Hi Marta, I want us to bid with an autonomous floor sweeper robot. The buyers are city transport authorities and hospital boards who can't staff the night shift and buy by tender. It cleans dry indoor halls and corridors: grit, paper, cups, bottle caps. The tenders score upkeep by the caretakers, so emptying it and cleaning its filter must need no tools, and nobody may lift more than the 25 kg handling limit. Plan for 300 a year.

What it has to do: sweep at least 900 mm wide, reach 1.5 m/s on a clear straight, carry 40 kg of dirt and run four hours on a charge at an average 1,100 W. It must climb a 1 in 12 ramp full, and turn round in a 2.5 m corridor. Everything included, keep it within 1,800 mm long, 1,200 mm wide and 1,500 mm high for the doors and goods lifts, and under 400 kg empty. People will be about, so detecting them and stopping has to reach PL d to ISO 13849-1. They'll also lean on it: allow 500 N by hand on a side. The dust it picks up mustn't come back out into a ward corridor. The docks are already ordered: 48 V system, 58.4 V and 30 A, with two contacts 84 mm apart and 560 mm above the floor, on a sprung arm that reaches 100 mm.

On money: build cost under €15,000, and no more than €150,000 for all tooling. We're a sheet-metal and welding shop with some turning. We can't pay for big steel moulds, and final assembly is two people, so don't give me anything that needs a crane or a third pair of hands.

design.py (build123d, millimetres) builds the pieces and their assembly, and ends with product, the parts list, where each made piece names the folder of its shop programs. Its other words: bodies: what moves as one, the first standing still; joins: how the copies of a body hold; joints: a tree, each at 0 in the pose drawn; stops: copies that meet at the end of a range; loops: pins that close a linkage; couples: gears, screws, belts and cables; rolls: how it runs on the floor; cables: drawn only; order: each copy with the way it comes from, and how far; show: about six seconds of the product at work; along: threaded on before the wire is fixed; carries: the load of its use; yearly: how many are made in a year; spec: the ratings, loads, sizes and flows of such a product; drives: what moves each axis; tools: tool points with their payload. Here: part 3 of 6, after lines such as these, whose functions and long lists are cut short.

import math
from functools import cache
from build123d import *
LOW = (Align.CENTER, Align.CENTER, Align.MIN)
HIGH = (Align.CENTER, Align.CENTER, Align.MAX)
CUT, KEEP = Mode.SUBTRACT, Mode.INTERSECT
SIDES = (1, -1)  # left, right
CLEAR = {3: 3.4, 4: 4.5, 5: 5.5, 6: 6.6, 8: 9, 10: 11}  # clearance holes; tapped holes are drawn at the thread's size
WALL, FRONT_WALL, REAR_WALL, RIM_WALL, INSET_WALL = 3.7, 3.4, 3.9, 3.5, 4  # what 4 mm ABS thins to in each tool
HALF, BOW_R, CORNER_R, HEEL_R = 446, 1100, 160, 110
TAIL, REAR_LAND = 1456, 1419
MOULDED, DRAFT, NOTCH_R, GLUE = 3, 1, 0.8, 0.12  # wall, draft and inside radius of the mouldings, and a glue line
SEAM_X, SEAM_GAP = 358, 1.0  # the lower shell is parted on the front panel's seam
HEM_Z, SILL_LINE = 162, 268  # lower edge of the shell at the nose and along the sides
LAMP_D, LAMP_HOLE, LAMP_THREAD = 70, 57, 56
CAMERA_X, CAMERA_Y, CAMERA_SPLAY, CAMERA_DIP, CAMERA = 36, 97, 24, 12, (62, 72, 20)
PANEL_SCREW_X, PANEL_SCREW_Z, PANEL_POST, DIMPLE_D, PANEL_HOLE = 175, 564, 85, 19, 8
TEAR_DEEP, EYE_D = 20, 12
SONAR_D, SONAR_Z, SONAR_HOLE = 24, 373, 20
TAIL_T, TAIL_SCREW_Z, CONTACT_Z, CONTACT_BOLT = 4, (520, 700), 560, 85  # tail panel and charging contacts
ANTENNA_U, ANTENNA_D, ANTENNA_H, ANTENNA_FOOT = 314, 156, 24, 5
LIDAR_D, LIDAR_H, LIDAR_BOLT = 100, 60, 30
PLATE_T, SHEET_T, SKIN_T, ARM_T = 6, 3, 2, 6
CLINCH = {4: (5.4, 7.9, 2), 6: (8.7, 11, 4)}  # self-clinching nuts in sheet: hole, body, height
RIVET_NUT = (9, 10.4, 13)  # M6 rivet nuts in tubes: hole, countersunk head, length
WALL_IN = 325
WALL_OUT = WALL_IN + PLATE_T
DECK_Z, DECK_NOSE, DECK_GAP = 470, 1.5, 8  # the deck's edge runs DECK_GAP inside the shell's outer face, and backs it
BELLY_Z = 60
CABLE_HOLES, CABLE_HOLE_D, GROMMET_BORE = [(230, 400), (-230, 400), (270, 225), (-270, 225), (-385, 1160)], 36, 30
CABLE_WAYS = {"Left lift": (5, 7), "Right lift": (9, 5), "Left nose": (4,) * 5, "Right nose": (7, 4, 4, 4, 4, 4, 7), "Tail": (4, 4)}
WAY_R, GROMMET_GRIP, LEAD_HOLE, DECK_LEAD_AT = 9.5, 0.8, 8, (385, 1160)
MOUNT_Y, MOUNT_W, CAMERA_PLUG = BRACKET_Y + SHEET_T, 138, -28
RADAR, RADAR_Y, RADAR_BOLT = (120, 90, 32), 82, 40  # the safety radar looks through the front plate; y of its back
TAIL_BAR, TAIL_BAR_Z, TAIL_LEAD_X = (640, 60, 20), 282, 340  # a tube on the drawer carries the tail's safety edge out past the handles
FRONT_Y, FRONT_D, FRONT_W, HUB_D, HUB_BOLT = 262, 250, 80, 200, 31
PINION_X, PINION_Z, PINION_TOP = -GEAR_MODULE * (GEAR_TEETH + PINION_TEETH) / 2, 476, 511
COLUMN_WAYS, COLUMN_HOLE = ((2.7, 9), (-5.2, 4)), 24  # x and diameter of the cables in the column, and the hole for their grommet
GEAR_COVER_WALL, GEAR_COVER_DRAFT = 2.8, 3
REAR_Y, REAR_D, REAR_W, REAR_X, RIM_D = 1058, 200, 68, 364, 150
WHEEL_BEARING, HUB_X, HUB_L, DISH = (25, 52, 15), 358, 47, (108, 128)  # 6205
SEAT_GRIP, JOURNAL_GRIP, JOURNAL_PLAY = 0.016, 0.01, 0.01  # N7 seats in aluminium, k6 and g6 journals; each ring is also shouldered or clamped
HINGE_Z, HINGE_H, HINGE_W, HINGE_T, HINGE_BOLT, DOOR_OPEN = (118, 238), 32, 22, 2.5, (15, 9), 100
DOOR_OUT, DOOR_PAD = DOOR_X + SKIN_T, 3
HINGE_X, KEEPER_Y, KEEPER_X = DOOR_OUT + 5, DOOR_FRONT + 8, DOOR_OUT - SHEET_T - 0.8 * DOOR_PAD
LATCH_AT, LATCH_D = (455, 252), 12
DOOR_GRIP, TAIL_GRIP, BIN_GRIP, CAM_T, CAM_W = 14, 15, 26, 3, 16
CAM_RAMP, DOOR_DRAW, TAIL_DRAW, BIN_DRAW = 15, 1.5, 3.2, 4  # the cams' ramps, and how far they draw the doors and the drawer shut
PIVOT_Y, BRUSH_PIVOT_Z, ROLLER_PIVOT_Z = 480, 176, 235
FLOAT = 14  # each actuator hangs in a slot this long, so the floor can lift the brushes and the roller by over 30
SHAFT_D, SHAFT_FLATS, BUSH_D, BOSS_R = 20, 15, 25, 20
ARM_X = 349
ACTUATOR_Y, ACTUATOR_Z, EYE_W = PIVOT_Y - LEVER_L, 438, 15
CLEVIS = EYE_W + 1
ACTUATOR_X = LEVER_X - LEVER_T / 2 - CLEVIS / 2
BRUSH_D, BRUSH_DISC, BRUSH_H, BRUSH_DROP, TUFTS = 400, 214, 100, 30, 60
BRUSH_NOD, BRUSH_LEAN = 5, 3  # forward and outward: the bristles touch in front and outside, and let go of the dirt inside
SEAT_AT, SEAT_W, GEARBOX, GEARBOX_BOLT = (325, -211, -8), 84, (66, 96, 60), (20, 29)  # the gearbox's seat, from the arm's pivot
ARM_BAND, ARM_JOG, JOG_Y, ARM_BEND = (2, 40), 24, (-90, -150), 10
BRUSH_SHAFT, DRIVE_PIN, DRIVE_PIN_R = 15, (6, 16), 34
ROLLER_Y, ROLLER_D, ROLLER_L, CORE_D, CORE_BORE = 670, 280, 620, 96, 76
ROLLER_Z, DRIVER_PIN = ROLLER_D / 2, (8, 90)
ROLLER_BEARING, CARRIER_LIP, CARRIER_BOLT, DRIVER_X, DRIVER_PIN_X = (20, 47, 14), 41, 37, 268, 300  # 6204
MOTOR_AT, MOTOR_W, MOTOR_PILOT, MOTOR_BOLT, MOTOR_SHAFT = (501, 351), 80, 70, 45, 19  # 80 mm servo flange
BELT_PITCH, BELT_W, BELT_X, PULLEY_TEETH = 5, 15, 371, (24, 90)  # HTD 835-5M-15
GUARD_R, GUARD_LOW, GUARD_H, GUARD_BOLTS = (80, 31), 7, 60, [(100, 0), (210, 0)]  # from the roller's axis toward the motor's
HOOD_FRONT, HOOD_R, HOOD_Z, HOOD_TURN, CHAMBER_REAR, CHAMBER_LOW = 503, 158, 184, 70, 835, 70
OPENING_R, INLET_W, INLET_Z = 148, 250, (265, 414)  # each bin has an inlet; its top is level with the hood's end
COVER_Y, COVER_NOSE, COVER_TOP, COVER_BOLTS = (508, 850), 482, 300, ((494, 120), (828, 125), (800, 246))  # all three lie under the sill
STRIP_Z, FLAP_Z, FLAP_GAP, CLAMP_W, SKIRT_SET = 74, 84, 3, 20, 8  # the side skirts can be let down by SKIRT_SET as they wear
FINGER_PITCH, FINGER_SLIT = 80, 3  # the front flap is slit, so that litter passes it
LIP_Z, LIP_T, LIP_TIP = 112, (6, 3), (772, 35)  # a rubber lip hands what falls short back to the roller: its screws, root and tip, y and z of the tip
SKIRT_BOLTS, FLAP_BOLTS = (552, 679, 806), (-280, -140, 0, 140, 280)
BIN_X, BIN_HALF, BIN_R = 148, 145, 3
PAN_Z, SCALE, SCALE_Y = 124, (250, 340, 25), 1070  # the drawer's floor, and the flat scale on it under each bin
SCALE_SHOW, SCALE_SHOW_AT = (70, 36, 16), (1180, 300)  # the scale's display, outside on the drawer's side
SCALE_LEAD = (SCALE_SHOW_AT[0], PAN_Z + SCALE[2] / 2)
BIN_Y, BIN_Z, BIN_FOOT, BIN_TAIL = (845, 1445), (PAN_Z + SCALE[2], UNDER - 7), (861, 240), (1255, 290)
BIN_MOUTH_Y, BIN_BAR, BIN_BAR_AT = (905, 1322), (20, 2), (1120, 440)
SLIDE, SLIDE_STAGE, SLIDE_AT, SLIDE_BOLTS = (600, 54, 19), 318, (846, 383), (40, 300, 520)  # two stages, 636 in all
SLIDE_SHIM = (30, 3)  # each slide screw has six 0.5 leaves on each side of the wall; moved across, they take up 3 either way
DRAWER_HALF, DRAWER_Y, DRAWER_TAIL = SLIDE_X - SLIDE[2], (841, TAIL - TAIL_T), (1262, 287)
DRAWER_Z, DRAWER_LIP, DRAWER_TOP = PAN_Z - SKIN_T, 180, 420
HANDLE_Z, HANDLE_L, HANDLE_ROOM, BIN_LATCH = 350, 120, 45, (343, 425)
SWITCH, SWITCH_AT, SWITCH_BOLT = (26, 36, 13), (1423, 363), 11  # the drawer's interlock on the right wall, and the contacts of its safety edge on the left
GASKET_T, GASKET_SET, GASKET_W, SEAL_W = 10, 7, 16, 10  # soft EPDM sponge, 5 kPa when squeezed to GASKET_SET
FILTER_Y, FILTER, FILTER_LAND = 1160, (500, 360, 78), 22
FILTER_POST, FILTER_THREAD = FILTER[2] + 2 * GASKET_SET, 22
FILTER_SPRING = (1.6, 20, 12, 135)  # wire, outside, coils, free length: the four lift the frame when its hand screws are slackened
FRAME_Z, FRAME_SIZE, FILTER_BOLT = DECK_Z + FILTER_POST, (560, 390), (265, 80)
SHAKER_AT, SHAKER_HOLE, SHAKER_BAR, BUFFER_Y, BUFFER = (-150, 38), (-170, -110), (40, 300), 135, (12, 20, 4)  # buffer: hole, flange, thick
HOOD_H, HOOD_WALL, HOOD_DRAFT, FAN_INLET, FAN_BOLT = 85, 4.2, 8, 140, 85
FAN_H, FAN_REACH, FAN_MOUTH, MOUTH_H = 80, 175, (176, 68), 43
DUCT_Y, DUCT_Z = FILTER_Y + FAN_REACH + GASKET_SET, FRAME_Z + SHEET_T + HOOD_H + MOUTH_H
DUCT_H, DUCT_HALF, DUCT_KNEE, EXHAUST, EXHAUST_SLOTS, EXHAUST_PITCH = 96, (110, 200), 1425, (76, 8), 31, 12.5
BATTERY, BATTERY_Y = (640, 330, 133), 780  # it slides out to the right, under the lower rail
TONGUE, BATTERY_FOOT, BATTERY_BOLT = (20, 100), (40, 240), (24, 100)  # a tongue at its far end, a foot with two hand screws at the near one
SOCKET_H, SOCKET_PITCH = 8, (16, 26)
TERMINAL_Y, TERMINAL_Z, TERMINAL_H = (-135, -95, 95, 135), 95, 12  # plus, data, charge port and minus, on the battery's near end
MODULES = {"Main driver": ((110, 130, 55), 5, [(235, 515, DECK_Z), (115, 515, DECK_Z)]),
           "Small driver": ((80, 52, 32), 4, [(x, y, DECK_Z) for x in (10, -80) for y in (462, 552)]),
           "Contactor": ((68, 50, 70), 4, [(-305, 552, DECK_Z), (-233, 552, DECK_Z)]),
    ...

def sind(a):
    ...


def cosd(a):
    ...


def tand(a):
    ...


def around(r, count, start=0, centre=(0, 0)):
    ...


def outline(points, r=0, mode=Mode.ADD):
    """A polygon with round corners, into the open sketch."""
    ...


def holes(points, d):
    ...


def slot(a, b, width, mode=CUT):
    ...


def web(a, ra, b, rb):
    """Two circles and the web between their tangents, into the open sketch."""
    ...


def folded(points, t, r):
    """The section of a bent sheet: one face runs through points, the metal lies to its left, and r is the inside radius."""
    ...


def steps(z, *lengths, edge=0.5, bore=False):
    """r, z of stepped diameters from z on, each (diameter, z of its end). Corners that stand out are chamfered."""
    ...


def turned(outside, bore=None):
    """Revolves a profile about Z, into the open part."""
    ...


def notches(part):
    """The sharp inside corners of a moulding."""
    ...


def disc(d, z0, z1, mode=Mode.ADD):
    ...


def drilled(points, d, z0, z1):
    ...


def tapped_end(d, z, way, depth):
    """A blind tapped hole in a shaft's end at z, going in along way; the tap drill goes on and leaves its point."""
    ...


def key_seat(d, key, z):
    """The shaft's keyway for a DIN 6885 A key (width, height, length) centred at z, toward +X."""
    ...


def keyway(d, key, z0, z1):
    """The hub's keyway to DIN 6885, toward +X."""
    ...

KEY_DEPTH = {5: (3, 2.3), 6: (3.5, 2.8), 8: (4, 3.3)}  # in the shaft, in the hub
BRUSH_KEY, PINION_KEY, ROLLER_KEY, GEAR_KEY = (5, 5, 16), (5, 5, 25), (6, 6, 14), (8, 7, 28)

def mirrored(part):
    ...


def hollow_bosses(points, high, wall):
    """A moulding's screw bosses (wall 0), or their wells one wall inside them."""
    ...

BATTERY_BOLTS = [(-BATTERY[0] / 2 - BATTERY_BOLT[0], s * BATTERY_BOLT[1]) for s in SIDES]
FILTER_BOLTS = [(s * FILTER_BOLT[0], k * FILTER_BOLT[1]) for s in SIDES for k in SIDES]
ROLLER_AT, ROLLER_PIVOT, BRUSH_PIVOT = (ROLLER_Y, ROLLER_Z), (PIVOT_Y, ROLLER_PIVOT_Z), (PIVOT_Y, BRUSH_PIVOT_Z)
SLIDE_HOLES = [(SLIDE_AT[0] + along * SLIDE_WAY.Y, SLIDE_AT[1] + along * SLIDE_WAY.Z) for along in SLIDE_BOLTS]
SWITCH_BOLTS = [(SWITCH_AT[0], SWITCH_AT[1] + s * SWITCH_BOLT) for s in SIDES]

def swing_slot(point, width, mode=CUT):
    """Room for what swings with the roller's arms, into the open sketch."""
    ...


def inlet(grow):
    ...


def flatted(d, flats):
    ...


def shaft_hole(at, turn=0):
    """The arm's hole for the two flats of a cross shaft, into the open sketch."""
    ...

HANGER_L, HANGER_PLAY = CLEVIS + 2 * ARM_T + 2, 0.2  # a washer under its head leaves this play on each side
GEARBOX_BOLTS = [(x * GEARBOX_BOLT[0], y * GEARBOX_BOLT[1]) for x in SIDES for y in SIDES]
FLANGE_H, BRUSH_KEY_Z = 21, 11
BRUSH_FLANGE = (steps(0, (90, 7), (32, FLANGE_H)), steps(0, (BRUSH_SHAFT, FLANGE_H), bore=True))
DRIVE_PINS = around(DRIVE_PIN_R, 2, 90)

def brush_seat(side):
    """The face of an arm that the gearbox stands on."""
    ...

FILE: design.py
@cache
def make_left_brush_arm():
    """Drawn level about its pivot. It is cranked outward to pass the gearbox, whose seat is bent in a little past square."""
    (x, y, z), (low, top), half, out = SEAT_AT, ARM_BAND, SEAT_W / 2, ARM_X + ARM_JOG
    under = lambda at: (at, z - ARM_T / cosd(BRUSH_LEAN) - (at - x) * tand(BRUSH_LEAN))
    with BuildPart() as arm:
        with BuildSketch():
            add(folded([(ARM_X, 2 * BOSS_R), (ARM_X, JOG_Y[0]), (out, JOG_Y[1]), (out, y - half)], ARM_T, ARM_BEND))
        extrude(amount=2 * top, both=True)
        with BuildSketch(Plane.YZ):
            root = JOG_Y[0] + 30
            outline([(y - half, low), (root, low), (root, top), (y - half + 14, top), (y - half, top - 14)])
            web((0, 0), BOSS_R, (root, (low + top) / 2), (top - low) / 2)
            shaft_hole((0, 0), -BRUSH_NOD)
        extrude(amount=HALF, mode=KEEP)
        with BuildSketch(Plane.XZ.offset(-y)):
            add(folded([under(x - half), under(out + ARM_T), (out + ARM_T, top / 2)], ARM_T, ARM_BEND))
        extrude(amount=half, both=True)
        with Locations(brush_seat(1)):
            drilled(GEARBOX_BOLTS, CLEAR[6], -ARM_T, 0)
            disc(30.3, -ARM_T, 0, CUT)
    return arm.part


def make_right_brush_arm():
    return mirrored(make_left_brush_arm())


def make_brush_gearmotor():
    """Right-angle gearbox on its output face at z = 0; the motor points along -X."""
    w, length, h = GEARBOX
    with BuildPart() as drive:
        with BuildSketch():
            with Locations((0, 10)):
                RectangleRounded(w, length, 8)
        extrude(amount=h)
        disc(30, -3, 0)
        with Locations(Plane((-w / 2, 28, h / 2 + 2), z_dir=(-1, 0, 0))):
            Cylinder(29, 100, align=LOW)
        disc(20.1, -3, 40, CUT)
        drilled(GEARBOX_BOLTS, 6, 0, 14)
    return drive.part


def make_brush_shaft():
    end = 1 - BRUSH_DROP
    with BuildPart() as shaft:
        turned(steps(end, (BRUSH_SHAFT, FLANGE_H - BRUSH_DROP), (20, 40)))
        key_seat(BRUSH_SHAFT, BRUSH_KEY, BRUSH_KEY_Z - BRUSH_DROP)
        disc(6, end, end + 14, CUT)
    return shaft.part


def make_brush_flange():
    with BuildPart() as flange:
        turned(*BRUSH_FLANGE)
        keyway(BRUSH_SHAFT, BRUSH_KEY, 0, FLANGE_H)
        drilled(DRIVE_PINS, DRIVE_PIN[0], 0, 7)
    return flange.part


def make_side_brush():
    """A moulded disc with two rings of slanted tufts; its top lies at z = 0."""
    with BuildPart() as brush:
        turned([(BRUSH_DISC / 2 - 2, -20), (BRUSH_DISC / 2, -14), (BRUSH_DISC / 2, -5), (BRUSH_DISC / 2 - 8, 0)],
               [(70, -20), (62, -12), (CLEAR[6] / 2, -12), (CLEAR[6] / 2, 0)])
        drilled(DRIVE_PINS, DRIVE_PIN[0] + 0.5, -12, 0)
        for root, tip, start in ((BRUSH_DISC / 2 - 6, BRUSH_D / 2, 0), (BRUSH_DISC / 2 - 20, BRUSH_D / 2 - 22, 180 / TUFTS)):
            with BuildPart(mode=Mode.PRIVATE) as tuft:
                for r, z, size in ((root - 3.5, -16, (6, 3.4)), (tip - 4, 0.4 - BRUSH_H, (8, 5))):
                    with BuildSketch(Plane.XY.offset(z)):
                        with Locations((r, 0)):
                            Rectangle(*size)
                loft(ruled=True)
            with PolarLocations(0, TUFTS, start):
                add(tuft.part)
    return brush.part


# ======================================================================== roller; turned pieces lie along Z at their distance from the middle
BEARINGS_X = ARM_X + ARM_T
BEARINGS_END = BEARINGS_X + 2 * ROLLER_BEARING[2]
PULLEY_END = BEARINGS_END + 20
DRIVE_SPINDLE, IDLER_SPINDLE = ((steps(DRIVER_X, (25, BEARINGS_X), (ROLLER_BEARING[0] - JOURNAL_PLAY, end - 0.5)), None) for end in (PULLEY_END, BEARINGS_END))
DRIVER = (steps(DRIVER_X, (CORE_BORE - 0.4, ROLLER_L / 2 + 0.5), (CORE_D, ROLLER_L / 2 + 8), edge=2), steps(DRIVER_X, (25.05, ROLLER_L / 2 + 8), bore=True))
CARRIER = (steps(BEARINGS_X, (88, BEARINGS_X + 6), (60, BEARINGS_END + 4)),
           steps(BEARINGS_X, (ROLLER_BEARING[1] - SEAT_GRIP, BEARINGS_END + 0.1), (CARRIER_LIP, BEARINGS_END + 4), bore=True))
CARRIER_BOLTS = around(CARRIER_BOLT, 4, 45)
BELT_WAY = (Vector(*MOTOR_AT) - Vector(*ROLLER_AT)).normalized()
MOTOR_TURN = math.degrees(math.atan2(BELT_WAY.Y, BELT_WAY.X))
MOTOR_BOLTS = around(MOTOR_BOLT, 4, MOTOR_TURN + 45, MOTOR_AT)
PULLEY_R = [teeth * BELT_PITCH / (2 * math.pi) - 0.57 for teeth in PULLEY_TEETH]
MOTOR_KEY_X, ROLLER_KEY_X = ARM_X + 24, BEARINGS_END + 10


def roller_arm():
    web(ROLLER_PIVOT, BOSS_R, ROLLER_AT, 45)


def roller_arm_holes():
    shaft_hole(ROLLER_PIVOT)
    holes([ROLLER_AT], CARRIER_LIP)
    holes([(ROLLER_Y + y, ROLLER_Z + z) for y, z in CARRIER_BOLTS], 6)


def make_idler_arm():
    with BuildPart() as arm:
        with BuildSketch(Plane.YZ):
            roller_arm()
            roller_arm_holes()
        extrude(amount=ARM_T)
    return arm.part


def make_drive_arm():
    """Carries the roller's drive end and its motor, which slides in slots to tension the belt. It also shuts the back of the belt guard."""
    with BuildPart() as arm:
        with BuildSketch(Plane.YZ):
            roller_arm()
            web(ROLLER_PIVOT, BOSS_R, MOTOR_AT, 60)
            web(MOTOR_AT, 60, ROLLER_AT, GUARD_R[0])
            outline([ROLLER_PIVOT, ROLLER_AT, MOTOR_AT])
            roller_arm_holes()
            holes([Vector(*ROLLER_AT) + BELT_WAY * along for along, _ in GUARD_BOLTS], 6)
            for at, d in [(MOTOR_AT, MOTOR_PILOT + 0.3)] + [(p, CLEAR[6]) for p in MOTOR_BOLTS]:
                slot(tuple(Vector(*at) - BELT_WAY * 2.5)[:2], tuple(Vector(*at) + BELT_WAY * 1.5)[:2], d)
        extrude(amount=ARM_T)
    return arm.part


def make_bearing_carrier():
    with BuildPart() as carrier:
        turned(*CARRIER)
        drilled(CARRIER_BOLTS, CLEAR[6], BEARINGS_X, BEARINGS_X + 6)
    return carrier.part


def cross_hole():
    with Locations(Plane((0, 0, DRIVER_PIN_X), z_dir=(0, 1, 0))):
        Cylinder(DRIVER_PIN[0] / 2, CORE_D, mode=CUT)


def make_idler_spindle():
    with BuildPart() as spindle:
        turned(*IDLER_SPINDLE)
        tapped_end(8, BEARINGS_END - 0.5, -1, 18)
        cross_hole()
    return spindle.part


def make_drive_spindle():
    with BuildPart() as spindle:
        turned(*DRIVE_SPINDLE)
        tapped_end(8, PULLEY_END - 0.5, -1, 18)
        key_seat(ROLLER_BEARING[0], ROLLER_KEY, ROLLER_KEY_X)
        cross_hole()
    return spindle.part


def make_roller_driver():
    """Enters the roller's core; the ends of its cross pin are the lugs that turn the core."""
    with BuildPart() as driver:
        turned(*DRIVER)
        cross_hole()
    return driver.part


def make_roller_brush():
    """A tube with eight chevron rows of tufts, and a notch at each end for the driver's lugs."""
    tufts, pitch = 14, ROLLER_L / 14
    with BuildPart() as roller:
        disc(CORE_D, -ROLLER_L / 2, ROLLER_L / 2)
        for k in range(tufts):
            z = (k + 0.5) * pitch - ROLLER_L / 2
            with BuildSketch(Plane.XY.offset(z)):
                with PolarLocations(0, 8, 22.5 + 5 * (min(k, tufts - 1 - k))):
                    outline([(CORE_D / 2 - 4, -3), (ROLLER_D / 2 - 0.4, -7), (ROLLER_D / 2 - 0.4, 7), (CORE_D / 2 - 4, 3)])
            extrude(amount=pitch / 2 - 3, both=True)
        disc(CORE_BORE, -ROLLER_L / 2, ROLLER_L / 2, CUT)
        with Locations(*[(0, 0, s * ROLLER_L / 2) for s in SIDES]):
            Box(8.4, CORE_D + 2, 2 * (ROLLER_L / 2 - DRIVER_PIN_X + 6), mode=CUT)
    return roller.part


def make_roller_motor():
    """Its flange lies at z = 0."""
    with BuildPart() as motor:
        with BuildSketch():
            Rectangle(MOTOR_W, MOTOR_W)
            Circle(53, mode=KEEP)
        extrude(amount=-150)
        disc(MOTOR_PILOT, 0, 3)
        with Locations((0, 0, -150)):
            Box(20, 20, 16)
        disc(25.1, -40, 3, CUT)
        drilled(around(MOTOR_BOLT, 4, 45), 6, -14, 0)
    return motor.part


def make_roller_motor_shaft():
    with BuildPart() as shaft:
        turned(steps(-40, (25, BELT_X - 4 - ARM_X - 3), (MOTOR_SHAFT, BELT_X + BELT_W + 2.5 - ARM_X)))
        key_seat(MOTOR_SHAFT, ROLLER_KEY, MOTOR_KEY_X - ARM_X)
        disc(6, 24, 40, CUT)
    return shaft.part


def belt_teeth(which):
    with PolarLocations(PULLEY_R[which] - 0.55, PULLEY_TEETH[which]):
        disc(3.05, BELT_X - 1, BELT_X + BELT_W + 1, CUT)


def make_motor_pulley():
    z0, z1 = BELT_X - 1, BELT_X + BELT_W + 1
    with BuildPart() as pulley:
        turned(steps(z0 - 6, (30, z0 - 2), (44, z0), (2 * PULLEY_R[0], z1), (44, z1 + 2), edge=0), steps(z0 - 6, (MOTOR_SHAFT, z1 + 2), bore=True))
        belt_teeth(0)
        keyway(MOTOR_SHAFT, ROLLER_KEY, z0 - 6, z1 + 2)
    return pulley.part


def make_roller_pulley():
    """Dished, so that the belt runs over the bearings."""
    r, z0, z1 = PULLEY_R[1], BELT_X - 1, BELT_X + BELT_W + 1
    with BuildPart() as pulley:
        turned([(r, z0), (r, z1), (r - 5, z1), (r - 5, z1 + 8), (20, z1 + 8), (18, PULLEY_END)],
               [(r - 11, z0), (r - 11, z1 + 3), (14, z1 + 3), (14, BEARINGS_END), (ROLLER_BEARING[0] / 2, BEARINGS_END), (ROLLER_BEARING[0] / 2, PULLEY_END)])
        belt_teeth(1)
        drilled(around(40, 6, 15), 28, z1 + 3, z1 + 8)
        keyway(ROLLER_BEARING[0], ROLLER_KEY, BEARINGS_END, PULLEY_END)
    return pulley.part


def make_roller_belt():
    with BuildPart() as belt:
        for grow, mode in ((1.7, Mode.ADD), (0, CUT)):
            with BuildSketch(Plane.YZ):
                web(MOTOR_AT, PULLEY_R[0] + grow, ROLLER_AT, PULLEY_R[1] + grow)
            extrude(amount=BELT_W, mode=mode)
    return belt.part


def guard_form(wall):
    """The belt guard (wall 0), or the room one wall inside it."""
    with BuildPart() as form:
        with BuildSketch(Plane.XY.offset(GUARD_H - wall)):
            web((0, 0), GUARD_R[0] - wall, (math.dist(MOTOR_AT, ROLLER_AT), 0), GUARD_R[1] - wall)
        extrude(amount=GUARD_H - GUARD_LOW - wall, dir=(0, 0, -1), taper=-DRAFT)
        fillet(form.faces().sort_by(Axis.Z)[-1].edges(), 8 - wall)
    return form.part


def make_belt_guard():
    """Keeps fingers and litter out of the belt. Its two bosses stand on the drive arm, between the strands."""
    with BuildPart() as guard:
        add(guard_form(0))
        add(guard_form(MOULDED), mode=CUT)
        add(hollow_bosses(GUARD_BOLTS, GUARD_H, 0))
        add(hollow_bosses(GUARD_BOLTS, GUARD_H, MOULDED), mode=CUT)
        fillet(notches(guard.part), NOTCH_R)
        drilled(GUARD_BOLTS, CLEAR[6], 0, MOULDED)
    return guard.part


def make_chamber_cover():
    y0, y1 = COVER_Y
    with BuildPart() as cover:
        with BuildSketch(Plane.YZ):
            outline([(COVER_NOSE, BELLY_Z), (y1, BELLY_Z), (y1, 235), (785, COVER_TOP), (590, COVER_TOP), (y0, 215), (y0, 150), (COVER_NOSE, 135)], 6)
            swing_slot(ROLLER_AT, 31)
            holes(COVER_BOLTS, CLEAR[6])
            holes([(y, STRIP_Z) for y in SKIRT_BOLTS], CLINCH[6][0])
        extrude(amount=SHEET_T)
    return cover.part


def seal(length, bolts, z0, z1, t, travel=0):
    """A rubber skirt or its clamp strip, upright in XY; its holes lie on y = 0, and run up by travel."""
    with BuildPart() as strip:
        with BuildSketch():
            with Locations((0, (z0 + z1) / 2)):
                RectangleRounded(length, z1 - z0, 3)
            for x in bolts:
                slot((x, 0), (x, travel), CLEAR[6]) if travel else holes([(x, 0)], CLEAR[6])
        extrude(amount=t)
    return strip.part


SKIRT_Y, SKIRT_L, FLAP_L = sum(COVER_Y) / 2, COVER_Y[1] - COVER_Y[0], 2 * WALL_IN - 14


def make_side_skirt():
    return seal(SKIRT_L, [y - SKIRT_Y for y in SKIRT_BOLTS], FLAP_GAP - STRIP_Z, SKIRT_SET + 8, SHEET_T, SKIRT_SET)


def make_skirt_strip():
    return seal(SKIRT_L, [y - SKIRT_Y for y in SKIRT_BOLTS], -CLAMP_W / 2, CLAMP_W / 2, SKIN_T)


def make_chamber_flap():
    return seal(FLAP_L, FLAP_BOLTS, FLAP_GAP - FLAP_Z, CLAMP_W / 2 + 4, SHEET_T)


def make_front_flap():
    with BuildPart() as flap:
        add(make_chamber_flap())
        with BuildSketch(), GridLocations(FINGER_PITCH, 0, FLAP_L // FINGER_PITCH, 1):
            slot((0, -FLAP_Z), (0, -CLAMP_W / 2 - FINGER_SLIT), FINGER_SLIT, Mode.ADD)
        extrude(amount=SHEET_T, mode=CUT)
    return flap.part


def lip_section():
    """y, z: a clamped leg on the bulkhead, and a tapering blade that ends 6 behind the bristles."""
    (root, tip), (y, z), knee, top = LIP_T, LIP_TIP, LIP_Z - CLAMP_W / 2 - 2, LIP_Z + CLAMP_W / 2 + 4
    return [(CHAMBER_REAR, top), (CHAMBER_REAR - root, top), (CHAMBER_REAR - root, knee), (y, z), (y + tip * sind(45), z - tip * cosd(45)), (CHAMBER_REAR, knee - 2.5)]


def make_return_lip():
    with BuildPart() as lip:
        with BuildSketch(Plane.YZ):
            outline(lip_section())
        extrude(amount=FLAP_L / 2, both=True)
        with Locations(*[Plane((x, CHAMBER_REAR, LIP_Z), z_dir=(0, 1, 0)) for x in FLAP_BOLTS]):
            Hole(CLEAR[6] / 2, LIP_T[0])
    return lip.part


def make_flap_strip():
    return seal(FLAP_L, FLAP_BOLTS, -CLAMP_W / 2, CLAMP_W / 2, SKIN_T)


# ======================================================================== bin, filter, fan
MAGNET_X = -WALL_OUT - 2 - SWITCH[2] / 2
HANDLE_BOLTS = [(s * BIN_X + k * HANDLE_L / 2, HANDLE_Z) for s in SIDES for k in SIDES]
FAN_BOLTS = around(FAN_BOLT, 4, 45)
SHAKER_BOLTS, BUFFERS = ([(SHAKER_AT[0], s * y) for s in SIDES] for y in (SHAKER_AT[1], BUFFER_Y))


def filter_window(grow):
    with BuildSketch() as shape:
        with Locations((0, FILTER_Y)):
            RectangleRounded(FILTER[0] - 2 * FILTER_LAND + 2 * grow, FILTER[1] - 2 * FILTER_LAND + 2 * grow, 15 + grow)
    return shape.sketch


def bin_mouth(grow):
    with BuildSketch() as shape:
        with Locations((0, sum(BIN_MOUTH_Y) / 2)):
            RectangleRounded(INLET_W + 2 * grow, BIN_MOUTH_Y[1] - BIN_MOUTH_Y[0] + 2 * grow, 15 + grow)
    return shape.sketch


def fan_mouth(grow):
    with BuildSketch() as shape:
        RectangleRounded(FAN_MOUTH[0] + 2 * grow, FAN_MOUTH[1] + 2 * grow, 4 + grow)
    return shape.sketch


BIN_LINE = [(BIN_Y[0], BIN_Z[1]), (BIN_Y[0], BIN_FOOT[1]), (BIN_FOOT[0], BIN_Z[0]), (BIN_TAIL[0], BIN_Z[0]), (BIN_Y[1], BIN_TAIL[1]), (BIN_Y[1], BIN_Z[1])]
DRAWER_LINE = [(DRAWER_Y[0], DRAWER_Z), (DRAWER_TAIL[0], DRAWER_Z), (DRAWER_Y[1], DRAWER_TAIL[1])]
DUCT_LINE = [(s * x, y) for s in (-1, 1) for x, y in ((DUCT_HALF[0], DUCT_Y), (DUCT_HALF[1], DUCT_KNEE), (DUCT_HALF[1], TAIL - TAIL_T))[::s]]


def make_bin():
    """Front, floor and tail in one sheet. Its foot tapers, and so finds its seat in the drawer."""
    with BuildPart() as box:
        with BuildSketch(Plane.YZ):
            add(folded(BIN_LINE, SKIN_T, BIN_R))
        extrude(amount=BIN_HALF - SKIN_T, both=True)
        extrude(Plane.XZ.offset(-BIN_Y[0]) * inlet(0), -SKIN_T, mode=CUT)
    return box.part


def make_bin_side():
    with BuildPart() as side:
        with BuildSketch(Plane.YZ):
            outline(BIN_LINE, BIN_R + SKIN_T)
        extrude(amount=SKIN_T)
    return side.part


def make_bin_lid():
    y0, y1, half = BIN_Y[0] + SKIN_T, BIN_Y[1] - SKIN_T, BIN_HALF - SKIN_T
    with BuildPart() as lid:
        with BuildSketch(Plane.XY.offset(BIN_Z[1])):
            outline([(-half, y0), (half, y0), (half, y1), (-half, y1)])
            add(bin_mouth(0), mode=CUT)
        extrude(amount=-SKIN_T)
    return lid.part


def make_bin_grip():
    """A tube across the bin's mouth, over the middle of its load."""
    d, wall = BIN_BAR
    return ring(d - 2 * wall, d, 2 * (BIN_HALF - SKIN_T))


def make_bin_scale():
    with BuildPart() as scale:
        Box(*SCALE, align=LOW)
        fillet(scale.edges().filter_by(Axis.Z), 10)
    return scale.part


def make_scale_display():
    with BuildPart() as display:
        Box(*SCALE_SHOW, align=LOW)
        with Locations((0, 0, SCALE_SHOW[2])):
            Box(46, 20, 1, align=HIGH, mode=CUT)
    return display.part


def make_drawer_pan():
    with BuildPart() as pan:
        with BuildSketch(Plane.YZ):
            add(folded([(DRAWER_Y[0], DRAWER_LIP), *DRAWER_LINE, (DRAWER_Y[1], BIN_Z[1])], SKIN_T, BIN_R))
        extrude(amount=DRAWER_HALF - SHEET_T, both=True)
        with BuildSketch(Plane.XZ.offset(-DRAWER_Y[1])):
            with Locations(*HANDLE_BOLTS):
                Circle(CLEAR[6] / 2)
        extrude(amount=SKIN_T, mode=CUT)
    return pan.part


def make_drawer_side():
    with BuildPart() as side:
        with BuildSketch(Plane.YZ):
            outline([(DRAWER_Y[0], DRAWER_TOP), *DRAWER_LINE, (DRAWER_Y[1], DRAWER_TOP)], BIN_R + SKIN_T)
            holes([SCALE_LEAD], LEAD_HOLE)
            holes(SLIDE_HOLES, CLEAR[6])
        extrude(amount=SHEET_T)
    return side.part


def make_bin_front():
    with BuildPart() as plate:
        with BuildSketch(Plane.XZ.offset(-TAIL)):
            outline([(s * (SEAM_X - 2), z) for s, z in ((-1, SILL_LINE), (1, SILL_LINE), (1, DECK_Z - 3), (-1, DECK_Z - 3))], 3)
            holes(HANDLE_BOLTS, CLEAR[6])
            holes([(s * BIN_LATCH[0], BIN_LATCH[1]) for s in SIDES], LATCH_D + 0.3)
            holes([(s * MAGNET_X, z) for s in SIDES for _, z in SWITCH_BOLTS], CLEAR[4])
            holes([(TAIL_LEAD_X, TAIL_BAR_Z)], LEAD_HOLE)
        extrude(amount=TAIL_T)
    return plate.part


def gasket(opening, width):
    with BuildPart() as frame:
        extrude(opening(width + 2), GASKET_T)
        extrude(opening(2), GASKET_T, mode=CUT)
    return frame.part


def make_inlet_gasket():
    return gasket(inlet, SEAL_W)


def make_bin_gasket():
    """Its top is faced with slip film, as it rubs along the deck while the drawer shuts."""
    return gasket(bin_mouth, SEAL_W)


def make_duct_gasket():
    return gasket(fan_mouth, SEAL_W)


def make_filter_gasket():
    return gasket(filter_window, GASKET_W)

def make_panel_filter():
    w, length, h = FILTER
    with BuildPart() as element:
        with BuildSketch():
            RectangleRounded(w, length, 12)
        extrude(amount=h)
        for z in (0, h):
            with Locations((0, 0, z)), GridLocations(0, 20, 1, 16):
                Box(w - 2 * FILTER_LAND, 11, h - 8, mode=CUT)  # pleats
    return element.part


def make_filter_frame():
    """Clamps the filter between two gaskets. The shaker's bar hangs from its two tongues."""
    x, y = FILTER[0] / 2 - FILTER_LAND, FILTER[1] / 2 - FILTER_LAND
    x0, x1, tongue = SHAKER_AT[0] - SHAKER_BAR[0] / 2, SHAKER_AT[0] + SHAKER_BAR[0] / 2, BUFFER_Y - BUFFER[1]
    edge = [(x, y), (x1, y), (x1, tongue), (x0, tongue), (x0, y), (-x, y)]
    with BuildPart() as frame:
        with BuildSketch():
            RectangleRounded(*FRAME_SIZE, 12)
            outline(edge + [(u, -v) for u, v in edge[::-1]], 12, CUT)
            holes(FILTER_BOLTS, CLEAR[6] + 1)
            holes(BUFFERS, BUFFER[0])
        extrude(amount=SHEET_T)
    return frame.part


def make_shaker_bar():
    """Lies across the pleats and shakes them; rubber buffers press it down and keep its buzz out of the frame."""
    with BuildPart() as bar:
        with BuildSketch():
            with Locations((SHAKER_AT[0], 0)):
                RectangleRounded(*SHAKER_BAR, 6)
            holes(SHAKER_BOLTS + BUFFERS, 6)
        extrude(amount=SHEET_T)
    return bar.part


def make_shaker_buffer():
    """Two sit in each hole of the frame, one from each side; the frame's face lies at z = 0."""
    hole, d, t = BUFFER
    with BuildPart() as buffer:
        turned(steps(-SHEET_T / 2, (hole, 0), (d, 1.1 * t), edge=0), steps(-SHEET_T / 2, (6, 1.1 * t), edge=0, bore=True))
    return buffer.part


def make_filter_spring():
    wire, d, *_ = FILTER_SPRING
    return ring(d - 2 * wire, d, FILTER_POST)


def make_exhaust_duct():
    """Welded to the tail panel, it meets the fan's mouth as the door shuts and leads the air out past the electronics."""
    with BuildPart() as duct:
        with BuildSketch(Plane.XY.offset(DUCT_Z)):
            add(folded(DUCT_LINE, SKIN_T, BIN_R))
        extrude(amount=DUCT_H / 2, both=True)
        extrude(Plane.XZ.offset(-DUCT_Y) * Pos(0, DUCT_Z) * fan_mouth(0), -SKIN_T, mode=CUT)
    return duct.part


def make_duct_lid():
    with BuildPart() as lid:
        with BuildSketch():
            outline(DUCT_LINE, 1)
        extrude(amount=SKIN_T)
    return lid.part


@cache
def hood_form(wall):
    """The filter hood's outside (wall 0), or the tool under it."""
    with BuildPart() as form:
        with BuildSketch(Plane.XY.offset(HOOD_WALL - wall)):
            ease = wall * tand(45 - HOOD_DRAFT / 2)
            RectangleRounded(FILTER[0] - 16 - 2 * ease, FILTER[1] - 16 - 2 * ease, 40 - ease)
        extrude(amount=HOOD_H - HOOD_WALL, taper=HOOD_DRAFT)
        fillet(form.edges().group_by(Axis.Z)[-1], 14 - wall)
        with Locations((0, 0, HOOD_WALL - wall)):
            Box(FRAME_SIZE[0] + 40, FRAME_SIZE[1] + 40, 20, align=HIGH)
        fillet(form.faces().filter_by(Axis.Z).sort_by(Axis.Z)[1].inner_wires()[0].edges(), 3 + wall)
    return form.part


@cache
def hood_trim():
    with BuildSketch() as trim:
        Rectangle(*FRAME_SIZE)
        holes([(0, 0)], FAN_INLET)
        holes(FAN_BOLTS + FILTER_BOLTS + [SHAKER_HOLE], PANEL_HOLE)
    return trim.sketch


def make_filter_hood():
    with BuildPart() as hood:
        extrude(hood_trim(), HOOD_H + 5)
        add(hood_form(0.0), mode=KEEP)
        add(hood_form(HOOD_WALL), mode=CUT)
    return hood.part


def make_fan_case():
    """Scroll and motor; it stands on its inlet at z = 0 and blows along +Y, through a flange with a finger guard."""
    w, h = FAN_MOUTH
    with BuildPart() as case:
        extrude(Plane.XZ.offset(-FAN_REACH) * Pos(0, MOUTH_H) * fan_mouth(SEAL_W + 2), SHEET_T)
        for wall, z, high, mode in ((SHEET_T, 0, FAN_H, Mode.ADD), (0, MOUTH_H - h / 2, h, CUT)):
            with BuildSketch(Plane.XY.offset(z)):
                Circle(107 + wall)
                Rectangle(w + 2 * wall, FAN_REACH, align=(Align.CENTER, Align.MIN))
            extrude(amount=high, mode=mode)
        with Locations(*[(0, FAN_REACH - 2, MOUTH_H + k * h / 6) for k in range(-2, 3)]):
            Box(w, 2, 2)
        disc(96, FAN_H, 130)
        disc(FAN_INLET, 0, MOUTH_H, CUT)
        disc(12.1, 70, 110, CUT)
        drilled(FAN_BOLTS, 6, 0, 8.5)
    return case.part


def make_fan_impeller():
    with BuildPart() as impeller:
        disc(180, 64, 68)
        disc(12, 68, 110)
        with PolarLocations(70, 10), Locations(Location((0, 0, 14), (0, 0, 40))):
            Box(44, 2, 50, align=LOW)
    return impeller.part


def make_filter_shaker():
    with BuildPart() as shaker:
        with BuildSketch():
            RectangleRounded(36, 2 * SHAKER_AT[1] + 18, 4)
            holes([(0, s * SHAKER_AT[1]) for s in SIDES], CLEAR[6])
        extrude(amount=SHEET_T)
        with Locations((0, 0, 23)):
            Cylinder(22, 56, rotation=(90, 0, 0))
    return shaker.part


# ======================================================================== standard parts
HEADS = {"ISO7380": {4: (7.6, 2.2, 2.5), 6: (10.5, 3.3, 4), 8: (14, 4.4, 5)},
         "ISO4762": {3: (5.5, 3, 2.5), 5: (8.5, 5, 4), 6: (10, 6, 5), 8: (13, 8, 6), 10: (16, 10, 8)}}


@cache
def screw(name):
    standard, size = name.split()
    d, length = map(int, size[1:].split("x"))
    head, high, key = HEADS[standard][d]
    shares = ((0.5, 0.15), (0.45, 0.45), (0.34, 0.78), (0.25, 1)) if standard == "ISO7380" else ((0.5, 0.9), (0.45, 1))
    crown = [(r * head, z * high) for r, z in shares]
    with BuildPart() as part:
        turned([(0.4 * d, -length), (d / 2, 0.1 * d - length), (d / 2, 0), (head / 2, 0), *crown])
        with BuildSketch(Plane.XY.offset(high)):
            RegularPolygon(key / 2, 6, major_radius=False)
        extrude(amount=-0.6 * high, mode=CUT)
    return part.part


def nut(d, flats, high, collar=0):
    with BuildPart() as part:
        with BuildSketch():
            RegularPolygon(flats / 2, 6, major_radius=False)
            Circle(d / 2, mode=CUT)
        extrude(amount=high)
        if collar:
            turned([(0.47 * flats, high), (0.4 * flats, high + collar)], [(d / 2, high), (d / 2, high + collar)])
    return part.part


def clinch_nut(d):
    hole, body, high = CLINCH[d]
    with BuildPart() as part:
        turned(steps(-0.9, (hole, 0), (body, high), edge=0), steps(-0.9, (d, high), edge=0, bore=True))
    return part.part


def make_rivet_nut():
    """Its head lies flush at z = 0. The bulge that setting raises behind the wall is left off"""
    hole, head, length = RIVET_NUT
    with BuildPart() as part:
        turned([(hole / 2 - 0.5, -length), (hole / 2, 0.5 - length), (hole / 2, (hole - head) / 2), (head / 2, 0)],
               steps(-length, (6, -4), (7, 0), edge=0, bore=True))
    return part.part


def ring(bore, d, high, edge=0.0):
    with BuildPart() as part:
        turned(steps(0, (d, high), edge=edge), steps(0, (bore, high), edge=edge, bore=True))
    return part.part


def inner_ring(bore, d, width):
    """With the row of balls as one bead."""
    land = bore + 0.32 * (d - bore)
    with BuildPart() as part:
        add(ring(bore, land, width, 0.6))
        with Locations((0, 0, width / 2)):
            Torus(land / 2 + width / 8, width / 4.5)
    return part.part


def outer_ring(bore, d, width):
    """With its raceway and both seals."""
    land = bore + 0.32 * (d - bore)
    with BuildPart() as part:
        add(ring(land + 0.1, d, width, 0.6))
        with Locations((0, 0, width / 2)):
            Torus(land / 2 + width / 8, width / 4.5 + 0.03, mode=CUT)
    return part.part


def spring_pin(d, length):
    """A coiled pin, which presses outward on its hole."""
    with BuildPart() as part:
        turned(steps(0, (d + 0.04, length), edge=d / 12), steps(0, (0.6 * d, length), edge=0, bore=True))
    return part.part


def stud(length):
    with BuildPart() as part:
        turned([(3, 0), (3, length - 0.6), (2.4, length)])
    return part.part


def key(size, d):
    """A DIN 6885 A key as it lies in a shaft of diameter d along Z, toward +X."""
    with BuildPart() as part:
        with BuildSketch(Plane.YZ.offset(d / 2 - KEY_DEPTH[size[0]][0])):
            SlotOverall(size[2], size[0], rotation=90)
        extrude(amount=size[1])
    return part.part


def spacer_post(length, male=8, female=14):
    """A hexagon spacer, M6 male below z = 0 and female at the top."""
    with BuildPart() as part:
        with BuildSketch():
            RegularPolygon(6.5, 6, major_radius=False)
        extrude(amount=length)
        disc(6, -male, 0)
        disc(6, length - female, length, CUT)
    return part.part


def hand_screw(length, d=6):
    """A star knob, to the scale of its thread."""
    k = d / 6
    with BuildPart() as part:
        disc(d, -length, 0)
        disc(14 * k, 0, 14 * k)
        with BuildSketch(Plane.XY.offset(7 * k)):
            Circle(14 * k)
            holes(around(17 * k, 5), 11 * k)
        extrude(amount=8 * k)
    return part.part


def grommet_for(hole, bore, t=PLATE_T):
    with BuildPart() as part:
        turned(steps(-t - 3, (1.1 * hole, -t), (hole, 0), (hole + 7, 3), edge=0.8), steps(-t - 3, (bore, 3), edge=0.3, bore=True))
    return part.part


def pierced(part, ways):
    """A rubber part with a way for each cable, x, y and diameter; the slits that let the cables in are left off"""
    with BuildPart() as bung:
        add(part)
        for x, y, d in ways:
            drilled([(x, y)], d + 0.2, -20, 20)
    return bung.part


def cable_seal(name):
    """The insert of a grommet, which stretches over it."""
    sizes = CABLE_WAYS[name]
    with BuildPart() as blank:
        turned(steps(-PLATE_T - 3, (GROMMET_BORE + GROMMET_GRIP, 3), edge=0.8))
    return pierced(blank.part, [(*at, d) for at, d in zip(around(WAY_R, len(sizes)), sizes)])


def make_column_grommet():
    hole = COLUMN_HOLE + GROMMET_GRIP
    with BuildPart() as blank:
        turned(steps(-GEAR_COVER_WALL - 3, (1.1 * hole, -GEAR_COVER_WALL), (hole, 0), (hole + 7, 3), edge=0.8))
    return pierced(blank.part, [(x, 0, d) for x, d in COLUMN_WAYS])


def make_slide_shim():
    """A pack of slotted leaves, which drop over a slackened screw."""
    size, t = SLIDE_SHIM
    with BuildPart() as pack:
        with BuildSketch():
            RectangleRounded(size, size, 3)
            slot((0, 0), (size, 0), CLEAR[6])
        extrude(amount=t)
    return pack.part


def make_pad():
    with BuildPart() as part:
        turned([(4.2, -DOOR_PAD), (5, 0)])
    return part.part


def make_hinge_leaf():
    """The hinge's fixed leaf, with the pin on Z; the panel's face lies at x = -5."""
    with BuildPart() as leaf:
        with Locations((-5, 0, 0)):
            Box(HINGE_T, HINGE_W, HINGE_H, align=(Align.MIN, Align.MIN, Align.CENTER))
        Cylinder(4.5, HINGE_H)
        Cylinder(5.6, HINGE_H / 2 + 0.2, mode=CUT)
        Cylinder(2, HINGE_H)
        with Locations(*[Plane((0, HINGE_BOLT[0], s * HINGE_BOLT[1]), z_dir=(1, 0, 0)) for s in SIDES]):
            Cylinder(CLEAR[4] / 2, 20, mode=CUT)
    return leaf.part


def make_hinge_flap():
    """The moving leaf. The nose on its knuckle meets the fixed leaf when the door is open."""
    with BuildPart() as leaf:
        with Locations((-5, -5.7, 0)):
            Box(HINGE_T, HINGE_W - 5.7, HINGE_H, align=(Align.MIN, Align.MAX, Align.CENTER))
        with Locations((-5, -1, 0)):
            Box(HINGE_T, 6, HINGE_H / 2, align=(Align.MIN, Align.MAX, Align.CENTER))
        Cylinder(4.5, HINGE_H / 2)
        Box(7.6, 2.4, 8, align=(Align.MIN, Align.CENTER, Align.CENTER))
        Cylinder(2.05, HINGE_H, mode=CUT)
        with Locations(*[Plane((0, -HINGE_BOLT[0], s * HINGE_BOLT[1]), z_dir=(1, 0, 0)) for s in SIDES]):
            Cylinder(CLEAR[4] / 2, 20, mode=CUT)
    return leaf.part


def latch_body(grip):
    """A quarter-turn latch's housing; the panel's outer face lies at z = 0."""
    with BuildPart() as part:
        turned(steps(-grip + 0.1, (LATCH_D, 0), (15, 1.5), edge=0.3), steps(-grip + 0.1, (8.1, 1.5), edge=0, bore=True))
    return part.part


def latch_insert(grip, wing=False):
    """The spindle, with a slot or a wing knob; its two flats turn the cam."""
    with BuildPart() as part:
        disc(8, -grip - CAM_T + 0.2, 1.5 + wing)
        with Locations(*[(0, s * 4.5, -grip) for s in SIDES]):
            Box(8, 3, CAM_T, align=HIGH, mode=CUT)
        disc(4, -grip - CAM_T, 7 - grip, CUT)
        if wing:
            with BuildSketch(Plane.XY.offset(2)):
                SlotOverall(36, 8)
            extrude(amount=16)
        else:
            with Locations((0, 0, 1.5)):
                Box(1.4, 8, 3, mode=CUT)
    return part.part


def cam_blade(reach):
    """A latch's cam along +X, under z = 0, into the open part."""
    with BuildSketch() as blade:
        slot((0, 0), (reach - CAM_W / 2, 0), CAM_W, Mode.ADD)
        add(flatted(8.1, 6.1), rotation=90, mode=CUT)
    extrude(blade.sketch, -CAM_T)


def make_door_cam(draws=(DOOR_DRAW, DOOR_DRAW)):
    """Its nose is cranked back to the keeper, and has a ramp on each side; draws: their heights."""
    neck, half = DOOR_GRIP - DOOR_OUT + KEEPER_X - SHEET_T, CAM_W / 2
    (first, second), run = draws, 1 / tand(CAM_RAMP)
    with BuildPart() as cam:
        cam_blade(40)
        with BuildSketch(Plane.YZ.offset(21)):
            outline([(-half, 0), (half, 0), (half, neck - second), (half - second * run, neck), (first * run - half, neck), (-half, neck - first)])
        extrude(amount=11)
    return cam.part


def make_tail_cam():
    """Its long ramp squeezes the duct's gasket."""
    return make_door_cam((TAIL_DRAW, 0.2))


def make_bin_cam():
    """A wedge from tip to root draws the drawer shut as the cam turns into the wall."""
    reach = 30
    with BuildPart() as cam:
        cam_blade(reach)
        extrude(cam.faces().sort_by(Axis.Z)[-1], BIN_DRAW)
        with BuildSketch(Plane.XZ):
            outline([(reach, 0), (reach, BIN_DRAW), (reach - BIN_DRAW / tand(CAM_RAMP), BIN_DRAW)])
            with Locations((0, 0)):
                Rectangle(CAM_W + 2, BIN_DRAW, align=(Align.CENTER, Align.MIN))
        extrude(amount=CAM_W, both=True, mode=CUT)
    return cam.part


def make_bin_glide():
    """It stands on the drawer's tail, and backs the bin against its inlet gasket."""
    t = DRAWER_Y[1] - SKIN_T - BIN_Y[1]
    with BuildPart() as strip:
        with BuildSketch(Plane.YZ):
            outline([(0, -40), (0, 90), (-1, 90), (-t, 70), (-t, -40)])
        extrude(amount=15, both=True)
    return strip.part


SLIDE_MEMBERS = ((0, 12, SLIDE[1]), (4.6, 15, 48), (8, SLIDE[2], 34))  # back, front and height of channel, runner and rail


def slide_form(k, play=0.0):
    """A slide's member, or with play the way for it in the one before; a lug in a closed groove ends each stage."""
    back, front, high = SLIDE_MEMBERS[k]
    start = (Align.MIN, Align.CENTER, Align.MIN)
    with BuildPart() as form:
        with Locations((0, 0, back - play)):
            Box(SLIDE[0], high + 2 * play, 4.5 + 2 * play, align=start)
            Box(SLIDE[0], high - 6 * bool(k) + 2 * play, front - back + play, align=start)
        if k:
            with Locations((10, 10, back - 2 - play)):
                Box(10 + SLIDE_STAGE * bool(play), 6 + 2 * play, 2, align=start)
    return form.part


def slide_member(k):
    """Channel, runner or rail of a telescopic slide along X, with the wall at z = 0. The balls are left off"""
    with BuildPart() as member:
        add(slide_form(k))
        if k < 2:
            add(slide_form(k + 1, 0.1), mode=CUT)
        if k != 1:
            drilled([(x, 0) for x in SLIDE_BOLTS], 6, *((0, 4.5), None, (10, SLIDE[2]))[k])
    return member.part


def make_bin_handle():
    with BuildPart() as handle:
        with BuildSketch(Plane.XZ):
            add(folded([(-HANDLE_L / 2 + 7, 0), (-HANDLE_L / 2 + 7, HANDLE_ROOM), (HANDLE_L / 2 - 7, HANDLE_ROOM), (HANDLE_L / 2 - 7, 0)], 14, 6))
        extrude(amount=9, both=True)
        drilled([(s * HANDLE_L / 2, 0) for s in SIDES], 6, 0, 14)
    return handle.part


# ======================================================================== bought electrics
def sockets(name):
    """x, y of the sockets on top of a box, in one row or two."""
    (width, length, _), count, _ = MODULES[name]
    row = count if count * SOCKET_PITCH[0] <= width else count // 2
    return [((k % row - (row - 1) / 2) * (width - 4) / row, 12 - length / 2 + k // row * SOCKET_PITCH[1]) for k in range(count)]


def module(name):
    """A box with two screw ears and a row of keyed sockets; the larger ones have cooling fins."""
    w, length, h = MODULES[name][0]
    with BuildPart() as box:
        with BuildSketch():
            RectangleRounded(w, length, 4)
        extrude(amount=h)
        with BuildSketch():
            RectangleRounded(min(w - 10, 40), length + 32, 5)
            holes([(0, s * (length / 2 + 8)) for s in SIDES], CLEAR[6])
        extrude(amount=SHEET_T)
        with Locations(*[(x, y, h) for x, y in sockets(name)]):
            Box(13, 14, SOCKET_H, align=LOW)
        if length > 100:
            with Locations((0, 14, h)), GridLocations(12, 0, int(w // 12) - 1, 1):
                Box(7, length - 36, 16, mode=CUT)
    return box.part


def make_battery():
    w, length, h = BATTERY
    near, end = Plane((-w / 2, 0, TERMINAL_Z), x_dir=(0, 1, 0), z_dir=(-1, 0, 0)), (Align.MIN, Align.CENTER)
    handle = make_bin_handle()
    with BuildPart() as battery:
        Box(w, length, h, align=LOW)
        fillet(battery.edges().filter_by(lambda e: e.center().Z > 1), 6)
        with BuildSketch():
            for x, (reach, wide) in ((w / 2 - 10, TONGUE), (-w / 2 - BATTERY_FOOT[0], BATTERY_FOOT)):
                with Locations((x, 0)):
                    RectangleRounded(reach + 10, wide, 8, align=end)
            holes(BATTERY_BOLTS, CLEAR[6] + 1)
        extrude(amount=SHEET_T)
        with Locations(near):
            for y, d in zip(TERMINAL_Y, (22, 14, 22, 22)):
                with Locations((y, 0)):
                    disc(d, 0, TERMINAL_H)
            add(handle)
            with Locations(*[(s * HANDLE_L / 2, 0) for s in SIDES]):
                disc(6, 0, 14)
        with Locations((w / 2, 0, h - 40)):
            Box(30, 110, 24, mode=CUT)  # a grip for the second person
    return battery.part


def make_lamp():
    """The housing with its bright ring; it seats on z = 0."""
    with BuildPart() as lamp:
        turned(steps(-32, (LAMP_THREAD, 0), (LAMP_D, 12), edge=1))
        disc(LAMP_D - 9, 3, 12, CUT)
    return lamp.part


def make_lamp_optic():
    with BuildPart() as optic:
        disc(LAMP_D - 9, 3, 11)
        with Locations(*[(x, y, 6.1) for x, y in around(16, 4, 45)]):
            Cone(3, 10, 5, align=LOW, mode=CUT)
    return optic.part


def make_sonar():
    with BuildPart() as sonar:
        turned(steps(-24, (SONAR_HOLE - 0.2, 0.1), (SONAR_D + 3, 2.5), edge=0.8))
        disc(15, 2, 2.5, CUT)
    return sonar.part


def make_flank_camera():
    """It seats with its front face, z = 0, behind the pocket."""
    with BuildPart() as camera:
        Box(26, 26, 20, align=HIGH)
        turned(steps(0, (EYE_D - 0.15, WALL + 3)))
        disc(7, WALL + 2, WALL + 3, CUT)
    return camera.part


def make_depth_camera():
    w, h, t = CAMERA
    with BuildPart() as camera:
        with BuildSketch():
            RectangleRounded(w, h, 8)
        extrude(amount=t)
        chamfer(camera.edges().group_by(Axis.Z)[-1], 2)
        drilled([(-16, 14), (16, 14), (0, -14)], 14, t - 1.5, t)
        disc(6, 0, 9, CUT)
        with Locations((0, CAMERA_PLUG)):
            disc(8.6, -6, 0)
    return camera.part


def make_lidar():
    with BuildPart() as lidar:
        turned(steps(0, (LIDAR_D, 14), (LIDAR_D - 3, LIDAR_H - 12), (LIDAR_D, LIDAR_H), edge=0.7))
        disc(48, 0, 2, CUT)
        disc(14, -14, 2)
        drilled(around(LIDAR_BOLT, 4), 6, 0, 10)
    return lidar.part


def make_antenna():
    with BuildPart() as antenna:
        with BuildSketch(Plane.XZ):
            with BuildLine():
                r, seam = ANTENNA_D / 2, ANTENNA_FOOT - 1.5  # a seam parts the dome from its foot
                Polyline((0, ANTENNA_H), (0, -16), (8, -16), (8, 0), (r, 0), (r, seam), (r - 2, seam), (r - 2, ANTENNA_FOOT), (r, ANTENNA_FOOT))
                EllipticalCenterArc((0, ANTENNA_FOOT), r, ANTENNA_H - ANTENNA_FOOT)
            make_face()
        revolve(axis=Axis.Z)
    return antenna.part


def button(bezel, head, high):
    """A 22 mm panel device on its seat at z = 0."""
    with BuildPart() as part:
        turned(steps(-40, (22, 0), (bezel, 3), (min(head, 18), high - min(high - 4, 9)), (head + 0.1, high), edge=1))
    return part.part


def make_isolator():
    """Its neck comes through the panel from inside and ends in the key; the panel's inner face lies at z = 0."""
    with BuildPart() as switch:
        disc(50, -36, 0)
        disc(22, 0, 16)
        with Locations((0, 0, 16)):
            Box(6, 20, 16, align=LOW)
    return switch.part


def make_radar():
    """Its back lies at z = 0."""
    with BuildPart() as radar:
        with BuildSketch():
            RectangleRounded(*RADAR[:2], 6)
        extrude(amount=RADAR[2])
        disc(24, -8, 0)
        drilled([(s * RADAR_BOLT, 0) for s in SIDES], 6, 0, 11)
    return radar.part


def make_bin_switch():
    with BuildPart() as switch:
        Box(*SWITCH, align=LOW)
        bolts = [(0, s * SWITCH_BOLT) for s in SIDES]
        drilled(bolts, CLEAR[4], 0, SWITCH[2])
        drilled(bolts, 8.5, SWITCH[2] - 2, SWITCH[2])
    return switch.part


def make_bin_magnet():
    with BuildPart() as magnet:
        Box(SWITCH[2], *SWITCH[1:], align=LOW)
        drilled([(0, s * SWITCH_BOLT) for s in SIDES], 4, 0, 8)
    return magnet.part


def make_drawer_contact():
    """Four sprung pins, drawn pushed in by the pad on the drawer."""
    length, high, t = SWITCH
    with BuildPart() as block:
        add(make_bin_switch())
        with BuildSketch(Plane.YZ.offset(length / 2)):
            with Locations((0, -MAGNET_X - WALL_OUT)), GridLocations(high / 4, 0, 4, 1):
                Circle(2)
        extrude(amount=DRAWER_Y[1] - t - SWITCH_AT[0] - length / 2)
    return block.part


def make_charging_contacts():
    with BuildPart() as contacts:
        with BuildSketch():
            RectangleRounded(200, 70, 8)
        extrude(amount=14)
        with Locations(*[(s * 42, 0, 14) for s in SIDES]):
            Box(56, 46, 4)
        disc(24, -14, 0)
        drilled([(s * CONTACT_BOLT, 0) for s in SIDES], 6, 0, 11)
    return contacts.part


# ======================================================================== where the copies lie
PX, NX, PY, NY, UP, DOWN = (1, 0, 0), (-1, 0, 0), (0, 1, 0), (0, -1, 0), (0, 0, 1), (0, 0, -1)
HERE = Location()


def facing(point, way, x=None):
    return Plane(point, x_dir=x, z_dir=way).location


def outward(side, x, y, z):
    """Z points out of that side, X rearward."""
    return facing((side * x, y, z), (side, 0, 0), PY)


def on_side(side, seat):
    """A seat of the left side, or its mirror image."""
    return facing((side * seat.origin.X, seat.origin.Y, seat.origin.Z), (side * seat.z_dir.X, seat.z_dir.Y, seat.z_dir.Z))


def upright(points, z):
    return [Pos(p[0], p[1], z) for p in points]


def plate_at(side, x, t):
    """For a plate that is drawn from x = 0 to t, with its inner face at x on that side."""
    return Pos(x if side > 0 else -x - t, 0, 0)


def half_turn(side):
    return Rot(0, 0, 90 - 90 * side)


LIFTS = ((1, BRUSH_PIVOT_Z), (-1, ROLLER_PIVOT_Z))  # the side of each lift's lever, and its shaft's height
HANGS = [Pos(s * ACTUATOR_X, ACTUATOR_Y, ACTUATOR_Z + FLOAT * (s < 0)) for s in SIDES]  # the brushes pull their actuator down, the roller pushes its own up
HANGERS = [at * outward(s, CLEVIS / 2 + ARM_T + HANGER_PLAY, 0, 0) for s, at in zip(SIDES, HANGS)]
STEER, PINION_AT = Pos(0, FRONT_Y, 0), Pos(PINION_X, FRONT_Y, 0)
FRONT_AXLE = outward(1, 0, FRONT_Y, FRONT_D / 2)
WHEELS = [outward(s, HUB_X, REAR_Y, REAR_D / 2) for s in SIDES]
WHEEL_BEARINGS = [at * Pos(0, 0, z) for at in WHEELS for z in (0, HUB_L - WHEEL_BEARING[2])]
BRUSH_ARMS = Pos(0, *BRUSH_PIVOT) * Rot(BRUSH_NOD, 0, 0)
BRUSHES = [BRUSH_ARMS * brush_seat(s) * half_turn(s) for s in SIDES]
SPINDLES = [outward(s, 0, *ROLLER_AT) for s in SIDES]
ROLLER_BEARINGS = [at * Pos(0, 0, BEARINGS_X + k * ROLLER_BEARING[2]) for at in SPINDLES for k in (0, 1)]
MOTOR_AXIS = facing((0, *MOTOR_AT), NX, (0, BELT_WAY.X, BELT_WAY.Y))
GUARD = facing((-ARM_X - ARM_T, *ROLLER_AT), NX, (0, BELT_WAY.X, BELT_WAY.Y))
